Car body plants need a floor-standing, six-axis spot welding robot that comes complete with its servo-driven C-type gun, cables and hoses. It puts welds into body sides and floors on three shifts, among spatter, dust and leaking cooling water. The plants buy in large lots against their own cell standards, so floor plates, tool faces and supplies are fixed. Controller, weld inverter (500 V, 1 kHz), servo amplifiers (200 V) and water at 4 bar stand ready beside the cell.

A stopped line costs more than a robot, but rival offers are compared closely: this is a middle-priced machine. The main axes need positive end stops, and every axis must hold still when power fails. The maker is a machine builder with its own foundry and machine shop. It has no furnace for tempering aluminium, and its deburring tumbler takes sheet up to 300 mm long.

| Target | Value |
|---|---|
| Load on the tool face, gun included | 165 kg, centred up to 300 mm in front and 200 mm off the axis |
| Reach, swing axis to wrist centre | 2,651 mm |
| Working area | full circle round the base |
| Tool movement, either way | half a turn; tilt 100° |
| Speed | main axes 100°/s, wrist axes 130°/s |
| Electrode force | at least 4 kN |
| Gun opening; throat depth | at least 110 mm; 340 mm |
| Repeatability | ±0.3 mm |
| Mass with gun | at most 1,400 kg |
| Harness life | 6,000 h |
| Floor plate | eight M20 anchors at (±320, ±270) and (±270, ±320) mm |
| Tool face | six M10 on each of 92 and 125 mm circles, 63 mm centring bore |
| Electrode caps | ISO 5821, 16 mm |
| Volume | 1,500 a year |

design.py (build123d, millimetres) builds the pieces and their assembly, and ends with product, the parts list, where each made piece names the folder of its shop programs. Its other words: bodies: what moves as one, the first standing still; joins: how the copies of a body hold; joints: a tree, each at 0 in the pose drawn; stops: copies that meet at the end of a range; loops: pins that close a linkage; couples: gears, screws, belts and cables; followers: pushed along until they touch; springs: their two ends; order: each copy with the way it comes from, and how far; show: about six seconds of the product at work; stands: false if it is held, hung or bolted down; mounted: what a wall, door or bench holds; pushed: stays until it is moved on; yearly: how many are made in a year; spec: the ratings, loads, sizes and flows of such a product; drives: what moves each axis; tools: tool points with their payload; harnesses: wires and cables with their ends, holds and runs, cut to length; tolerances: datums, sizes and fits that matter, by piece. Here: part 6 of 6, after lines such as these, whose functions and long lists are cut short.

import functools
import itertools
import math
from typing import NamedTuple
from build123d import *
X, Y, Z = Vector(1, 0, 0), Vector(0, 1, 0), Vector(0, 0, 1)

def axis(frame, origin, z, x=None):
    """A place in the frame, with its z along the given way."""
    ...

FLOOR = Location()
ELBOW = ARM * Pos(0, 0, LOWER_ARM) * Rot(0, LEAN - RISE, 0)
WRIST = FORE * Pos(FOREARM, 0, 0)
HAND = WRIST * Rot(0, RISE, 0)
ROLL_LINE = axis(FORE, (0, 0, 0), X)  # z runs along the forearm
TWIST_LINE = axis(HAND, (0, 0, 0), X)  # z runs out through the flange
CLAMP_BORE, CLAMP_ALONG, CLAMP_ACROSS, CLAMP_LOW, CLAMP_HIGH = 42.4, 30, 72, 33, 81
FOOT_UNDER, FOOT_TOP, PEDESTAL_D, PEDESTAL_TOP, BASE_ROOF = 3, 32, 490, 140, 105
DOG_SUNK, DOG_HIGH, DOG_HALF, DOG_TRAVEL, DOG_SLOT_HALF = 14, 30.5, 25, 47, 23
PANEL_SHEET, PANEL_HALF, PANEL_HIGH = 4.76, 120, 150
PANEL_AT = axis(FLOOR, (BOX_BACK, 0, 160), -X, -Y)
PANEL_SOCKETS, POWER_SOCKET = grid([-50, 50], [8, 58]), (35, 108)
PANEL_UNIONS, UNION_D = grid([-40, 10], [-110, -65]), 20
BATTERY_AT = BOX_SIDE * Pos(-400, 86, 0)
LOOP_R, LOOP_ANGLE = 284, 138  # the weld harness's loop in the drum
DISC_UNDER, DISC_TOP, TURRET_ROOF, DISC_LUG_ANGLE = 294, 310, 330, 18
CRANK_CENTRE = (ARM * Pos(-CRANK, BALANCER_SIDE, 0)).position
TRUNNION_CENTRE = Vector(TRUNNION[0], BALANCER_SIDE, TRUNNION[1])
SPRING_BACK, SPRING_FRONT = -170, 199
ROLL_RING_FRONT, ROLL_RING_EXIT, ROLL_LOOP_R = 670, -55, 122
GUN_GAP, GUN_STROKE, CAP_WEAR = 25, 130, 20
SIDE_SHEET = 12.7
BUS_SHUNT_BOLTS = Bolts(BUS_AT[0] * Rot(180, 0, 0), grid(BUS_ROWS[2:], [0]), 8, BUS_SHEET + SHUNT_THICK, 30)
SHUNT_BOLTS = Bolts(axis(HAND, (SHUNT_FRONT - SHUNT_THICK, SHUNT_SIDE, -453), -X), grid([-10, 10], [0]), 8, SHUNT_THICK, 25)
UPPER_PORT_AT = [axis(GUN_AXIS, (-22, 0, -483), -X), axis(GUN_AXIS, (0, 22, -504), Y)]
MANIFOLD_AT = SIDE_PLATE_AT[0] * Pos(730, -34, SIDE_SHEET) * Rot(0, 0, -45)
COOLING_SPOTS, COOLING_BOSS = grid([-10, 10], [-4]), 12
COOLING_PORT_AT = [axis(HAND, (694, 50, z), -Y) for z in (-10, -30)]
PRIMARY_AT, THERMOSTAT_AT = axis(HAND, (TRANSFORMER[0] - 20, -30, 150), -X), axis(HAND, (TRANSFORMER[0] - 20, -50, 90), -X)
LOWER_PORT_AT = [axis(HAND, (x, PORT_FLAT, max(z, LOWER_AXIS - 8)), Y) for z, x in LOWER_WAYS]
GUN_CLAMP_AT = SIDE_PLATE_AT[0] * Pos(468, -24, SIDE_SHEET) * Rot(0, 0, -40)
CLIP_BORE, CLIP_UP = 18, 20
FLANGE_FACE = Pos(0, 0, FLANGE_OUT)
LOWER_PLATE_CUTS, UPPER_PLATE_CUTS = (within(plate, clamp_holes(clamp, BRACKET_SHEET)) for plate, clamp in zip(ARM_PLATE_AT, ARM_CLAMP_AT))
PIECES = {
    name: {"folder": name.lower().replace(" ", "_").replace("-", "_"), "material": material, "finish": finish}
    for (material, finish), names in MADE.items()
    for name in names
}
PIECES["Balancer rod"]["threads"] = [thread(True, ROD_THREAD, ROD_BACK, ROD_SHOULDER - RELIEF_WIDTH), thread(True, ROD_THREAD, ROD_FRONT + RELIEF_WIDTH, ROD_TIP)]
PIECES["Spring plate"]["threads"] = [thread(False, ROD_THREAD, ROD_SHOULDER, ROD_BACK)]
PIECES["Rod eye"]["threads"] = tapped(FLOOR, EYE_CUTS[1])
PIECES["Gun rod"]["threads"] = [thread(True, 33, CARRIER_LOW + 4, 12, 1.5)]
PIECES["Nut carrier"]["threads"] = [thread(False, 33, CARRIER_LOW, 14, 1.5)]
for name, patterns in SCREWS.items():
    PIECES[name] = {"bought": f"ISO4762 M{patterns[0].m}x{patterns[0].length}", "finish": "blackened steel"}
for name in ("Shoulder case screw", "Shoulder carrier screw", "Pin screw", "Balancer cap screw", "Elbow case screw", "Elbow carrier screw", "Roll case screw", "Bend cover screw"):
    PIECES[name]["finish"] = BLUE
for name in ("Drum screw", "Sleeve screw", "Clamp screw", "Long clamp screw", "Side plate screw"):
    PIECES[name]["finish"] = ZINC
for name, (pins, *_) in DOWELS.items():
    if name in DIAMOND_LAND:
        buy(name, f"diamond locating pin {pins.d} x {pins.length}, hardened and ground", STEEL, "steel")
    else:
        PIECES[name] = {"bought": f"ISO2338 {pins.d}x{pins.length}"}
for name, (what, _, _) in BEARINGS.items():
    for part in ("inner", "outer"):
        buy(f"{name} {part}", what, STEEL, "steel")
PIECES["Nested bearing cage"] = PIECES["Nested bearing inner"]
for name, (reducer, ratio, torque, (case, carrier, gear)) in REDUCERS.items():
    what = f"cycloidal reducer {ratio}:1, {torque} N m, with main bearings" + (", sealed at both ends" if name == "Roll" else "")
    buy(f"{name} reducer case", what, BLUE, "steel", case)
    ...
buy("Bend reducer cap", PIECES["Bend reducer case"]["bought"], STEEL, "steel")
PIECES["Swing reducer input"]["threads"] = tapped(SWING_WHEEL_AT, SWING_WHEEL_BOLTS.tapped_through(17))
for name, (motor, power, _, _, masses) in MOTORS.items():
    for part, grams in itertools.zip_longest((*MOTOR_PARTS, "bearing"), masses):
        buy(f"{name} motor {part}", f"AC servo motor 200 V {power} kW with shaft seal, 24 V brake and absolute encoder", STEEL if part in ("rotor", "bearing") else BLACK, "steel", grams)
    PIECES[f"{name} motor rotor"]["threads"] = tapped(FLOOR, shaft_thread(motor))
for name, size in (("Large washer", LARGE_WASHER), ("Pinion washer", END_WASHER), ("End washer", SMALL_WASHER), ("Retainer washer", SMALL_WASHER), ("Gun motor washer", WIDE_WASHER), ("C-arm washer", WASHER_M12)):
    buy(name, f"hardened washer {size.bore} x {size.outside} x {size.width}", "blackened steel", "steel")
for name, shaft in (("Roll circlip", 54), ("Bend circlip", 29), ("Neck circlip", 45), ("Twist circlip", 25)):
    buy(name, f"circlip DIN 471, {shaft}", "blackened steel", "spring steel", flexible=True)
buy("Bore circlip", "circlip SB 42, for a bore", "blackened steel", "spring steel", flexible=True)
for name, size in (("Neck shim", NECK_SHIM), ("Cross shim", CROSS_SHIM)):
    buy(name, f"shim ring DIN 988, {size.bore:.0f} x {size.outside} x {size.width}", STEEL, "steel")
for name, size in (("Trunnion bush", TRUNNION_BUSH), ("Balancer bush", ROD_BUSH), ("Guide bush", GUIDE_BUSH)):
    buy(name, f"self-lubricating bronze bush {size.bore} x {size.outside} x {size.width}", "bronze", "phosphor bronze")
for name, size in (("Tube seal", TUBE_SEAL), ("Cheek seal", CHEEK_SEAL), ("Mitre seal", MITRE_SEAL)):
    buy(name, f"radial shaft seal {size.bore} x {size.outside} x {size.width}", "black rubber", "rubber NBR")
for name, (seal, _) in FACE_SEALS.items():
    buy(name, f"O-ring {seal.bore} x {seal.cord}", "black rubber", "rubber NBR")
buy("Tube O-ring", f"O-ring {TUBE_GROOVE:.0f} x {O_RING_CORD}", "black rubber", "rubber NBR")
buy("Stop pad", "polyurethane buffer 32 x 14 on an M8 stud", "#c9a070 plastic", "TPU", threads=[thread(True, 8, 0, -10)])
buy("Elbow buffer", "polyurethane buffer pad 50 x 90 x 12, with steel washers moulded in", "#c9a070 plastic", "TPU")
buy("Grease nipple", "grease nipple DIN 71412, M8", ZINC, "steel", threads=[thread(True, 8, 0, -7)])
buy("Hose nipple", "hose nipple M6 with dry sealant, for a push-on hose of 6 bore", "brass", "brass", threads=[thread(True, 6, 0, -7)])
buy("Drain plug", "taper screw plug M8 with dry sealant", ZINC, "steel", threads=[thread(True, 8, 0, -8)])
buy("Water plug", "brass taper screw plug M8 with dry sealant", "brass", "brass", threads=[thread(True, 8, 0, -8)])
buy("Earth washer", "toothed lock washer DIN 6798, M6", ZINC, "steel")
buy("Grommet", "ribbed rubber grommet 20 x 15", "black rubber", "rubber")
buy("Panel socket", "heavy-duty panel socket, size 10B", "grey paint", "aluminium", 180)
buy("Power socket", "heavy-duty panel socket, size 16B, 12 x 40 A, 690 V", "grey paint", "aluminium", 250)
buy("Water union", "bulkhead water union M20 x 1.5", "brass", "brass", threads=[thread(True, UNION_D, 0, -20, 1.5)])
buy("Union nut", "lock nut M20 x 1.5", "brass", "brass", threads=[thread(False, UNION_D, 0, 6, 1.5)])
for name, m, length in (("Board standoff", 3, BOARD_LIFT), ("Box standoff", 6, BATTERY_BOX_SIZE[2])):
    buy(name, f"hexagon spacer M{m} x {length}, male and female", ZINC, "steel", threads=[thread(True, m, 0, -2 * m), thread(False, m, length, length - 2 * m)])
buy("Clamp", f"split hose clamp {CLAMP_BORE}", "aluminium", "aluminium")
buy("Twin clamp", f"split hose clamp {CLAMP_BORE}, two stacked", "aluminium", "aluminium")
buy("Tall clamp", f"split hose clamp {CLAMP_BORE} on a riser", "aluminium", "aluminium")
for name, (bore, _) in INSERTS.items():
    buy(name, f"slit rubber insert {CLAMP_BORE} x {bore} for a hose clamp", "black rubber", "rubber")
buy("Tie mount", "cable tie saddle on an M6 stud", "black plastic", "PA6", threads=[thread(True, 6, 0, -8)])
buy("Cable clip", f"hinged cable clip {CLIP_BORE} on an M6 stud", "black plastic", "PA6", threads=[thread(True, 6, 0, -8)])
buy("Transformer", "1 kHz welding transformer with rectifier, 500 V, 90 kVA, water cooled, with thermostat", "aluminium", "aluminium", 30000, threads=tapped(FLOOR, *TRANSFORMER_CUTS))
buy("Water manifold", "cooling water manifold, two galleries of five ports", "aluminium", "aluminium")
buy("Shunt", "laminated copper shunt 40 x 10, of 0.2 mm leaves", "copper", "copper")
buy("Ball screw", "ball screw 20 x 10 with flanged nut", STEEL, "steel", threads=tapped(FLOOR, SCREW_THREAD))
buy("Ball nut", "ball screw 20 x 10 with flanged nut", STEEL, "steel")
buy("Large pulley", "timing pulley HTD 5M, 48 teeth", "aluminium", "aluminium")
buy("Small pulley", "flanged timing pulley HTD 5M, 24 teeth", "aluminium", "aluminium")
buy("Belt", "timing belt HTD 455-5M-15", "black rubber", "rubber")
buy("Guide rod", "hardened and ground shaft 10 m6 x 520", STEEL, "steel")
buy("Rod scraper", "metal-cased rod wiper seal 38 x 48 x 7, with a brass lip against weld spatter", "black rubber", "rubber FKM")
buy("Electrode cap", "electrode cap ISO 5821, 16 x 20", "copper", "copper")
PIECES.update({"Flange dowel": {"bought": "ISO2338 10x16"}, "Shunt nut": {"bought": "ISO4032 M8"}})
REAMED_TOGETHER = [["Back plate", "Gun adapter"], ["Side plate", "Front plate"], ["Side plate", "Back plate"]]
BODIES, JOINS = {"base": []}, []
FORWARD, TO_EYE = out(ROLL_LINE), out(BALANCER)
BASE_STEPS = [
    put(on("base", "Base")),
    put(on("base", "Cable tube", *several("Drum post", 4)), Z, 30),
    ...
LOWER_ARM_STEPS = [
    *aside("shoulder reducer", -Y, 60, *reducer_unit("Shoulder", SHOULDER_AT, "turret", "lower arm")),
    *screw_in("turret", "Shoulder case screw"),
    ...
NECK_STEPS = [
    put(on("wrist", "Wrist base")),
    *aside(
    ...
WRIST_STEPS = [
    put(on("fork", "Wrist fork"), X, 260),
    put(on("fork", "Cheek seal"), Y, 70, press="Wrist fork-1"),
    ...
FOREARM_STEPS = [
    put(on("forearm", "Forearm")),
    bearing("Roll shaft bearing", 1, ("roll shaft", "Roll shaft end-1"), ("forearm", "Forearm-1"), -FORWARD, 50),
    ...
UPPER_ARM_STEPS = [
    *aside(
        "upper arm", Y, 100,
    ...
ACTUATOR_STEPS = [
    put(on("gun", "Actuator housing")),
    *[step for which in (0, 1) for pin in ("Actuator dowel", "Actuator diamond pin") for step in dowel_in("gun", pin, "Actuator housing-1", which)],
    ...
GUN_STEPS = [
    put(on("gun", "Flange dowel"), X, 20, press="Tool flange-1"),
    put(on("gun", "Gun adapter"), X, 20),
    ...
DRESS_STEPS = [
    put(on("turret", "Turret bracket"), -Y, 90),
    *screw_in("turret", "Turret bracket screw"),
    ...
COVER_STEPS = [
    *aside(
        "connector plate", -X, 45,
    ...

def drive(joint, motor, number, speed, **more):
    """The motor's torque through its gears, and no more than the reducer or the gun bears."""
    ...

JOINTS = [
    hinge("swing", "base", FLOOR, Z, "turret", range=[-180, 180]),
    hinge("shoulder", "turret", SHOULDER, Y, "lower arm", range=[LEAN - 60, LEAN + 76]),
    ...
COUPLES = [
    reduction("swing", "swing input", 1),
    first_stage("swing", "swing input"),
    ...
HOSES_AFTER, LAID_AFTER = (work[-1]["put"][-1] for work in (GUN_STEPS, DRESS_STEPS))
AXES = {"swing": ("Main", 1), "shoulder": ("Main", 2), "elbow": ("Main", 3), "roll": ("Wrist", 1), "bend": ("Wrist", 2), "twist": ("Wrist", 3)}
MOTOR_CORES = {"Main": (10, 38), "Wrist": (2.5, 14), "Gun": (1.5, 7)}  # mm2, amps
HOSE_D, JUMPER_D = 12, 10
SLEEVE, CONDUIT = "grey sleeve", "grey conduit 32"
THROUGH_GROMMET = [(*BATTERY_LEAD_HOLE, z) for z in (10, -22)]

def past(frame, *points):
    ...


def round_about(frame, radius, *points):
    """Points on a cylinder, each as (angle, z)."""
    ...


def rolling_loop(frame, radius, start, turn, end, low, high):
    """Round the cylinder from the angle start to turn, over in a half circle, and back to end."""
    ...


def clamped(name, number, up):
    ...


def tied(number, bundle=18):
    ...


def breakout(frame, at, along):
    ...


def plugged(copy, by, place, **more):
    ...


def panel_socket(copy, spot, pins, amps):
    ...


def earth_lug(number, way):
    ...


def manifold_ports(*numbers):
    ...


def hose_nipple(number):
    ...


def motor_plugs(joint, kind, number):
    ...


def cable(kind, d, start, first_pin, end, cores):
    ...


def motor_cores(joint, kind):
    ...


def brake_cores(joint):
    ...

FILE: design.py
def motor_wires(k, joint):
    """The single cores of the kth axis: power, brake and battery."""
    kind, number = AXES[joint]
    size = f"{MOTOR_CORES[kind][0]} mm2 PTFE flex"
    return [
        *[[net, f"{kind.lower()} power.{4 * (number - 1) + pin}", f"{joint} motor.{pin}", f"{size} {colour}", amps] for pin, (net, colour, amps) in enumerate(motor_cores(joint, kind), 1)],
        *[[net, f"signal.{24 + 2 * k + pin}", f"{joint} motor.{4 + pin}", f"{colour} PTFE flex", amps] for pin, (net, colour, amps) in enumerate(brake_cores(joint), 1)],
        *[[net, f"battery.{first + k}", f"{joint} encoder.{pin}", f"AWG24 flex {colour}", 0.001] for net, first, pin, colour in (("BAT", 1, 5, "red"), ("GND", 7, 6, "black"))],
    ]


def encoder_cable(joint, socket, first_pin):
    cores = [(f"{joint} {net}", colour, amps) for net, colour, amps in (("5V", "red", 0.2), ("0V", "black", 0.2), ("data+", "green", 0.02), ("data-", "yellow", 0.02))]
    return cable("4x0.34 screened robot cable", 5.6, socket, first_pin, f"{joint} encoder", cores)


def hose(colour, d, start, end, port=None):
    way = {"cores": [[f"water {port}", "1", str(port), colour, 0]]} if port else {}
    return {"kind": f"{colour} PU hose {d}x{d - 4}", "d": d, "from": start, "to": end, **way}


def covered(cover, *via):
    return {"via": via, "cover": cover}


MOTOR_HARNESS = {
    "name": "Motor harness",
    "after": LAID_AFTER,
    "ends": {
        "main power": panel_socket("Power socket-1", POWER_SOCKET, 13, 40),
        "wrist power": panel_socket("Panel socket-3", PANEL_SOCKETS[2], 18, 16),
        "earth": earth_lug(1, Z),
        "signal": panel_socket("Panel socket-4", PANEL_SOCKETS[3], 42, 10),
        "battery": {"board": "Battery board-1", "ref": "J1", "fitted_in_place": True},
        **{name: plug for joint, motor in AXES.items() for name, plug in motor_plugs(joint, *motor).items()},
    },
    "holds": {
        "tunnel": clamped("Clamp", 8, CLAMP_LOW),
        "centre": clamped("Tall clamp", 1, CLAMP_HIGH),
        **{f"clamp {k}": clamped("Twin clamp", k, CLAMP_LOW) for k in range(1, 6)},
        **{f"tie {k}": tied(k, 15) for k in (4, 5, 6)},
        "clip": clamped("Cable clip", 1, CLIP_UP),
    },
    "runs": [
        covered("ties", "main power", 228, *past(FLOOR, (-410, -38, 245), (-394, -48, 190)), "tunnel"),
        covered("ties", "wrist power", 130, *past(FLOOR, (-425, -50, 184)), "tunnel"),
        ["main power", 168, "earth"],
        covered("ties", "signal", 158, "tunnel"),
        covered("sleeve", "battery", 330, *past(BATTERY_AT, (5, 20, 48), (-32, 5, 42), *THROUGH_GROMMET), *past(FLOOR, (-452, -98, 140), (-425, -82, 172)), "tunnel"),
        covered(SLEEVE, "tunnel", 900, *past(FLOOR, (-382, -55, 55), (-320, -45, 38), (-190, -15, 42), (-70, 0, 58), (10, 0, 145), (25, 0, 255), (15, 5, 355), (-48, 28, 428)), "centre"),
        covered("sleeve", "centre", 325, *past(FLOOR, (-250, 65, 470), (-265, 140, 540)), "swing motor"),
        covered("sleeve", "centre", 330, *past(FLOOR, (-210, 60, 490), (-205, 135, 587)), "swing encoder"),
        covered(SLEEVE, "centre", 360, *past(FLOOR, (-228, 90, 408), (-225, 195, 348)), "tie 4"),
        covered(SLEEVE, "tie 4", 283, *past(FLOOR, (0, 310, 327)), "tie 5"),
        covered("sleeve", "tie 5", 250, *past(FLOOR, (245, 240, 355)), "shoulder motor"),
        covered("sleeve", "tie 5", 290, *past(FLOOR, (250, 268, 390)), "shoulder encoder"),
        covered(SLEEVE, "centre", 530, *past(FLOOR, (-222, -5, 420), (-238, -100, 405), (-245, -220, 402), (-262, -315, 422)), "clamp 1"),
        covered(CONDUIT, "clamp 1", 206, "clamp 2"),
        covered(CONDUIT, "clamp 2", 700, *past(FLOOR, (173, -383, 480), (250, -385, 577), (230, -388, 690), (160, -391, 810)), "clamp 3"),
        covered(CONDUIT, "clamp 3", 481, "clamp 4"),
        covered(SLEEVE, "clamp 4", 730, *past(ELBOW, (10, -438, -175), (-70, -440, -62), (-65, -438, 76)), "clamp 5"),
        covered("sleeve", "clamp 5", 560, *past(ELBOW, (175, -400, 235), (270, -300, 225), (318, -190, 170), (318, -130, 105)), "tie 6"),
        covered("sleeve", "tie 6", 505, *past(ELBOW, (270, -52, -120), (160, 3, -200)), "elbow motor"),
        covered("sleeve", "tie 6", 505, *past(ELBOW, (265, -27, -100), (160, 48, -165), (75, 60, -155)), "elbow encoder"),
        covered("sleeve", "clamp 5", 410, *past(ELBOW, (138, -405, 228), (176, -320, 226), (165, -230, 228), (125, -180, 216)), "clip"),
        covered("sleeve", "clip", 410, *past(ELBOW, (0, -160, 180), (-45, -90, 205), (-45, -20, 280)), "roll motor"),
        covered("sleeve", "clip", 380, *past(ELBOW, (-10, -160, 175), (-66, -90, 200), (-66, -15, 250)), "roll encoder"),
        covered("sleeve", "clip", 330, *past(ELBOW, (0, -155, 172), (-45, -90, 188)), "bend motor"),
        covered("sleeve", "clip", 330, *past(ELBOW, (-10, -158, 168), (-62, -90, 172)), "bend encoder"),
        covered("sleeve", "clip", 265, *past(ELBOW, (0, -185, 190), (-40, -180, 245)), "twist motor"),
        covered("sleeve", "clip", 225, *past(ELBOW, (-5, -178, 182), (-55, -158, 212)), "twist encoder"),
    ],
    "wires": [["PE", "main power.13", "earth.1", "10 mm2 flex green-yellow"], *[wire for k, joint in enumerate(AXES) for wire in motor_wires(k, joint)]],
    "cables": [encoder_cable(joint, "signal", 4 * k + 1) for k, joint in enumerate(AXES)],
}
WELD_HARNESS = {
    "name": "Weld harness",
    "after": LAID_AFTER,
    "ends": {
        "weld": panel_socket("Panel socket-1", PANEL_SOCKETS[0], 4, 100),
        "servo": panel_socket("Panel socket-2", PANEL_SOCKETS[1], 18, 16),
        "earth": earth_lug(2, -Z),
        "battery": {"board": "Battery board-1", "ref": "J2", "fitted_in_place": True},
        **{f"union {k}": plugged(f"Water union-{k}", "fitting", axis(PANEL_AT, (*spot, PANEL_SHEET - 20), -Z)) for k, spot in enumerate(PANEL_UNIONS, 1)},
        "manifold": manifold_ports(2, 3, 6, 7),
        **motor_plugs("gun", "Gun", 1),
        "primary": plugged("Transformer-1", "M40 3", PRIMARY_AT, exit=-Y, mm2=25, amps=100),
        "thermostat": plugged("Transformer-1", "M12 4", THERMOSTAT_AT, exit=-Y),
    },
    "holds": {
        "box": breakout(FLOOR, (-325, 62, 62), (1, 1, 0)),
        **{name: clamped("Clamp", k, CLAMP_LOW) for k, name in enumerate(("foot", "disc", "housing", "guard", "bar", "fork", "adapter"), 1)},
        **{f"clamp {k}": clamped("Twin clamp", k, CLAMP_HIGH) for k in range(1, 6)},
        "sleeve": clamped("Tall clamp", 2, CLAMP_HIGH),
        "gun": clamped("Tall clamp", 3, CLAMP_HIGH),
        "jacket": breakout(GUN_CLAMP_AT, (50, 0, CLAMP_HIGH), X),
        "actuator": breakout(HAND, (622, -140, 84), (1, 0, 0.1)),
        "transformer": breakout(HAND, (425, -165, 105), (-1, 1, 0.2)),
    },
    "runs": [
        ["weld", 165, "earth"],
        ["battery", 450, *past(BATTERY_AT, (20, -20, 45), (-32, -5, 42), *THROUGH_GROMMET), *past(FLOOR, (-448, -75, 45), (-430, -10, 24), (-372, 22, 30)), "box"],
        ["weld", 213, *past(FLOOR, (-430, 60, 140), (-400, 62, 80)), "box"],
        ["servo", 274, *past(FLOOR, (-412, 33, 182), (-402, 18, 105)), "box"],
        *[[f"union {k}", length, "box"] for k, length in enumerate((160, 165, 175, 180), 1)],
        covered("ties", "box", 180, "foot"),
        covered("ties", "foot", 1380, *rolling_loop(FLOOR, LOOP_R, LOOP_ANGLE, 30, LOOP_ANGLE, FOOT_TOP + CLAMP_LOW, DISC_UNDER - CLAMP_LOW), "disc"),
        covered("ties", "disc", 750, *round_about(FLOOR, LOOP_R, (158, 275), (176, 325)), *past(FLOOR, (-290, -110, 370), (-298, -250, 405), (-292, -365, 436)), "clamp 1"),
        covered("ties", "clamp 1", 206, "clamp 2"),
        ["clamp 2", 700, *past(FLOOR, (173, -430, 480), (250, -432, 577), (230, -435, 690), (160, -439, 810)), "clamp 3"],
        covered("ties", "clamp 3", 481, "clamp 4"),
        ["clamp 4", 760, *past(ELBOW, (0, -483, -185), (-90, -483, -60), (-80, -483, 85)), "clamp 5"],
        covered("ties", "clamp 5", 535, *past(ELBOW, (190, -460, 215), (290, -335, 175), (326, -215, 120)), "housing"),
        covered("ties", "housing", 480, *past(ELBOW, (340, -140, -55), (355, -30, -98), (370, 80, -55)), "sleeve"),
        covered("sleeve", "sleeve", 1250, *past(ROLL_LINE, (ROLL_LOOP_R, -60, 377)), *rolling_loop(ROLL_LINE, ROLL_LOOP_R, -15, 110, -40, 377, 570), *round_about(ROLL_LINE, ROLL_LOOP_R, (-42, 600)), "guard"),
        covered("sleeve", "guard", 288, *past(ROLL_LINE, (95, -90, 760), (135, -66, 815), (158, -30, 862)), "bar"),
        covered("sleeve", "bar", 460, *past(WRIST, (-100, 225, -55)), "fork"),
        covered("sleeve", "fork", 850, *past(HAND, (230, 190, 0), (315, 170, -80), (300, 50, -160), (275, -75, -125)), "adapter"),
        covered(SLEEVE, "adapter", 260, *past(HAND, (345, -130, 35), (400, -160, 30)), "gun"),
        covered(SLEEVE, "gun", 50, "jacket"),
        covered("grey conduit 50", "jacket", 223, *past(HAND, (610, -178, -98)), "manifold"),
        covered(SLEEVE, "gun", 235, *past(HAND, (530, -140, -10), (570, -135, 60)), "actuator"),
        ["actuator", 95, "gun motor"],
        ["actuator", 125, "gun encoder"],
        covered(SLEEVE, "gun", 255, *past(HAND, (525, -180, 10), (490, -178, 75)), "transformer"),
        ["transformer", 125, "primary"],
        ["transformer", 115, "thermostat"],
    ],
    "wires": [
        ["PE", "weld.3", "primary.3", "14 mm2 flex 600 V green-yellow"],
        ["PE", "weld.4", "earth.1", "16 mm2 flex 600 V green-yellow"],
    ],
    "cables": [
        *[{"kind": "1x22 sheathed robot cable 600 V", "d": 10.6, "from": "weld", "to": "primary", "cores": [[f"weld {phase}", pin, pin, "black", 50]]} for phase, pin in zip("UV", "12")],
        cable(f"6x{MOTOR_CORES['Gun'][0]} robot cable", 9.5, "servo", 1, "gun motor", motor_cores("gun", "Gun") + brake_cores("gun")),
        {"kind": "2x0.25 robot cable", "d": 4, "from": "battery", "to": "gun encoder", "cores": [["BAT", "2", "5", "red", 0.001], ["GND", "1", "6", "black", 0.001]]},
        encoder_cable("gun", "servo", 7),
        cable("2x0.75 robot cable", 5.4, "servo", 11, "thermostat", [("+24V", "brown", 0.02), ("thermostat", "blue", 0.02)]),
        *[hose(colour, HOSE_D, f"union {k}", "manifold", k) for k, colour in enumerate(("white", "white", "green", "white"), 1)],
    ],
}
EARTH_LINK = {
    "name": "Secondary earth link",
    "after": HOSES_AFTER,
    "ends": {"case": earth_lug(3, -Y), "arm": earth_lug(4, Z)},
    "runs": [["case", 200, "arm"]],
    "wires": [["PE", "case.1", "arm.1", "16 mm2 flex 600 V green-yellow"]],
}
FIXED_ARM_HOSES = {
    "name": "Fixed arm hoses",
    "after": HOSES_AFTER,
    "ends": {"feed": manifold_ports(1), "return": manifold_ports(5), "in": hose_nipple(3), "out": hose_nipple(4)},
    "holds": {"pair": breakout(HAND, (635, -122, -112), (-1, 0.15, -0.5)), **{f"tie {k}": tied(k) for k in (1, 2, 3)}},
    "runs": [
        ["feed", 94, "pair"],
        ["return", 97, "pair"],
        ["pair", 590, *past(HAND, (545, -85, -150), (513, -45, -255), (460, -34, -325), (375, -34, -355), (335, 0, -375), (375, 36, -410)), "tie 1"],
        ["tie 1", 221, "tie 2"],
        ["tie 2", 285, *past(HAND, (470, 37, -785)), "tie 3"],
        ["tie 3", 197, *past(HAND, (712, 65, -778), (759, 80, -776)), "in"],
        ["tie 3", 222, *past(HAND, (720, 70, -766), (775, 88, -764)), "out"],
    ],
    "cables": [hose("red", JUMPER_D, "feed", "in"), hose("red", JUMPER_D, "return", "out")],
}
MOVING_ARM_HOSES = [
    {
        "name": f"Moving arm {name}",
        "after": HOSES_AFTER,
        "ends": {"manifold": manifold_ports(port), "holder": hose_nipple(k)},
        "runs": [["manifold", length, *past(HAND, *points), "holder"]],
        "cables": [hose(colour, JUMPER_D, "manifold", "holder")],
    }
    for k, port, name, colour, length, points in (
        (1, 0, "feed", "red", 575, ((660, -112, -160), (640, -92, -290), (670, -50, -420), (735, -12, -482))),
        (2, 4, "return", "green", 610, ((710, -112, -200), (790, -20, -310), (830, 70, -380), (845, 85, -465))),
    )
]
TRANSFORMER_HOSES = [
    {
        "name": f"Transformer {name}",
        "after": HOSES_AFTER,
        "ends": {"manifold": plugged("Water manifold-1", "fitting", axis(MANIFOLD_AT, (*spot, -SIDE_SHEET - 2), -Z)), "cooler": plugged("Transformer-1", "fitting", port)},
        "runs": [["manifold", length, "cooler"]],
        "cables": [hose("white", JUMPER_D, "manifold", "cooler")],
    }
    for name, spot, port, length in zip(("feed", "return"), COOLING_SPOTS, COOLING_PORT_AT, (140, 145))
]

product = {
    "name": "Spot welding robot with servo gun",
    "yearly": 1500,
    "pieces": PIECES,
    "bodies": BODIES,
    "joins": JOINS,
    "joints": JOINTS,
    "couples": COUPLES,
    "tolerances": {"together": REAMED_TOGETHER},
    "loops": [{"between": ["balancer rod", "lower arm"], "at": CRANK_CENTRE, "axis": Y}],
    "stops": [
        {"joint": "squeeze", "at": -GUN_GAP, "between": ["Electrode cap-1", "Electrode cap-2"]},  # with new caps; the rod follows their wear
        {"joint": "squeeze", "at": GUN_STROKE - GUN_GAP, "between": ["Ball nut-1", "Ball screw-1"]},
        *[{"joint": "stop dog", "at": side * DOG_TRAVEL, "between": ["Stop dog-1", "Base-1"]} for side in (-1, 1)],
    ],
    "followers": [{"joint": "stop dog", "between": ["Stop dog-1", "Striker-1"], "pushed": True}],
    "springs": [
        *[{"copy": copy, "from": ["balancer rod", TRUNNION_CENTRE + TO_EYE * SPRING_BACK], "to": ["balancer", TRUNNION_CENTRE + TO_EYE * SPRING_FRONT]} for copy in ("Outer spring-1", "Middle spring-1", "Inner spring-1")],
        {"copy": "Shunt-1", "from": ["gun", BUS_SHUNT_BOLTS.places[1].position], "to": ["gun rod", SHUNT_BOLTS.face.position]},
    ],
    "drives": [
        drive("swing", "Main", 1, 110),
        drive("shoulder", "Main", 2, 110),  # with the balancer, 165 kg at the wrist's rated moment ask at most 4870 N m in front, and 5080 folded over backward
        drive("elbow", "Main", 3, 110),  # and 4370 N m here
        drive("roll", "Wrist", 1, 175),
        drive("bend", "Wrist", 2, 145, **{"with": "roll"}),
        drive("twist", "Wrist", 3, 240, **{"with": "bend"}),  # with the roll as well
        drive("squeeze", "Gun", 1, 250),
    ],
    "harnesses": [MOTOR_HARNESS, WELD_HARNESS, EARTH_LINK, FIXED_ARM_HOSES, *MOVING_ARM_HOSES, *TRANSFORMER_HOSES],
    "tools": [{"on": "Tool flange-1", "at": (TWIST_LINE * FLANGE_FACE).position, "payload_kg": 165}],  # the gun's own mass is part of this load
    "order": BASE_STEPS + LOWER_ARM_STEPS + UPPER_ARM_STEPS + GUN_STEPS + DRESS_STEPS + COVER_STEPS,
    "show": [
        {"move": {"swing": -35, "shoulder": 45, "elbow": -15, "roll": 25, "bend": -30, "twist": -25, "squeeze": 90}, "seconds": 1.4},
        {"move": {"squeeze": -GUN_GAP}, "seconds": 0.7},
        {"move": {"squeeze": 40}, "seconds": 0.5},
        {"move": {"swing": 20, "shoulder": 70, "elbow": -50, "roll": -40, "bend": 20, "twist": 90}, "seconds": 1.4},
        {"move": {"squeeze": -GUN_GAP}, "seconds": 0.5},
        {"move": {"squeeze": 60}, "seconds": 0.5},
        {"move": {"swing": 0, "shoulder": 0, "elbow": 0, "roll": 0, "bend": 0, "twist": 0, "squeeze": 0}, "seconds": 1.5},
    ],
    "stands": False,
    "mounted": ["Base-1"],
    "spec": {
        "grams": 1230000,
        "flows": [{"of": "water", "bar": 4, "in": (feed * Pos(0, 0, 20)).position, "out": (back * Pos(0, 0, 20)).position, "bore": 1.5} for feed, back in (UPPER_PORT_AT, LOWER_PORT_AT)],
    },
}
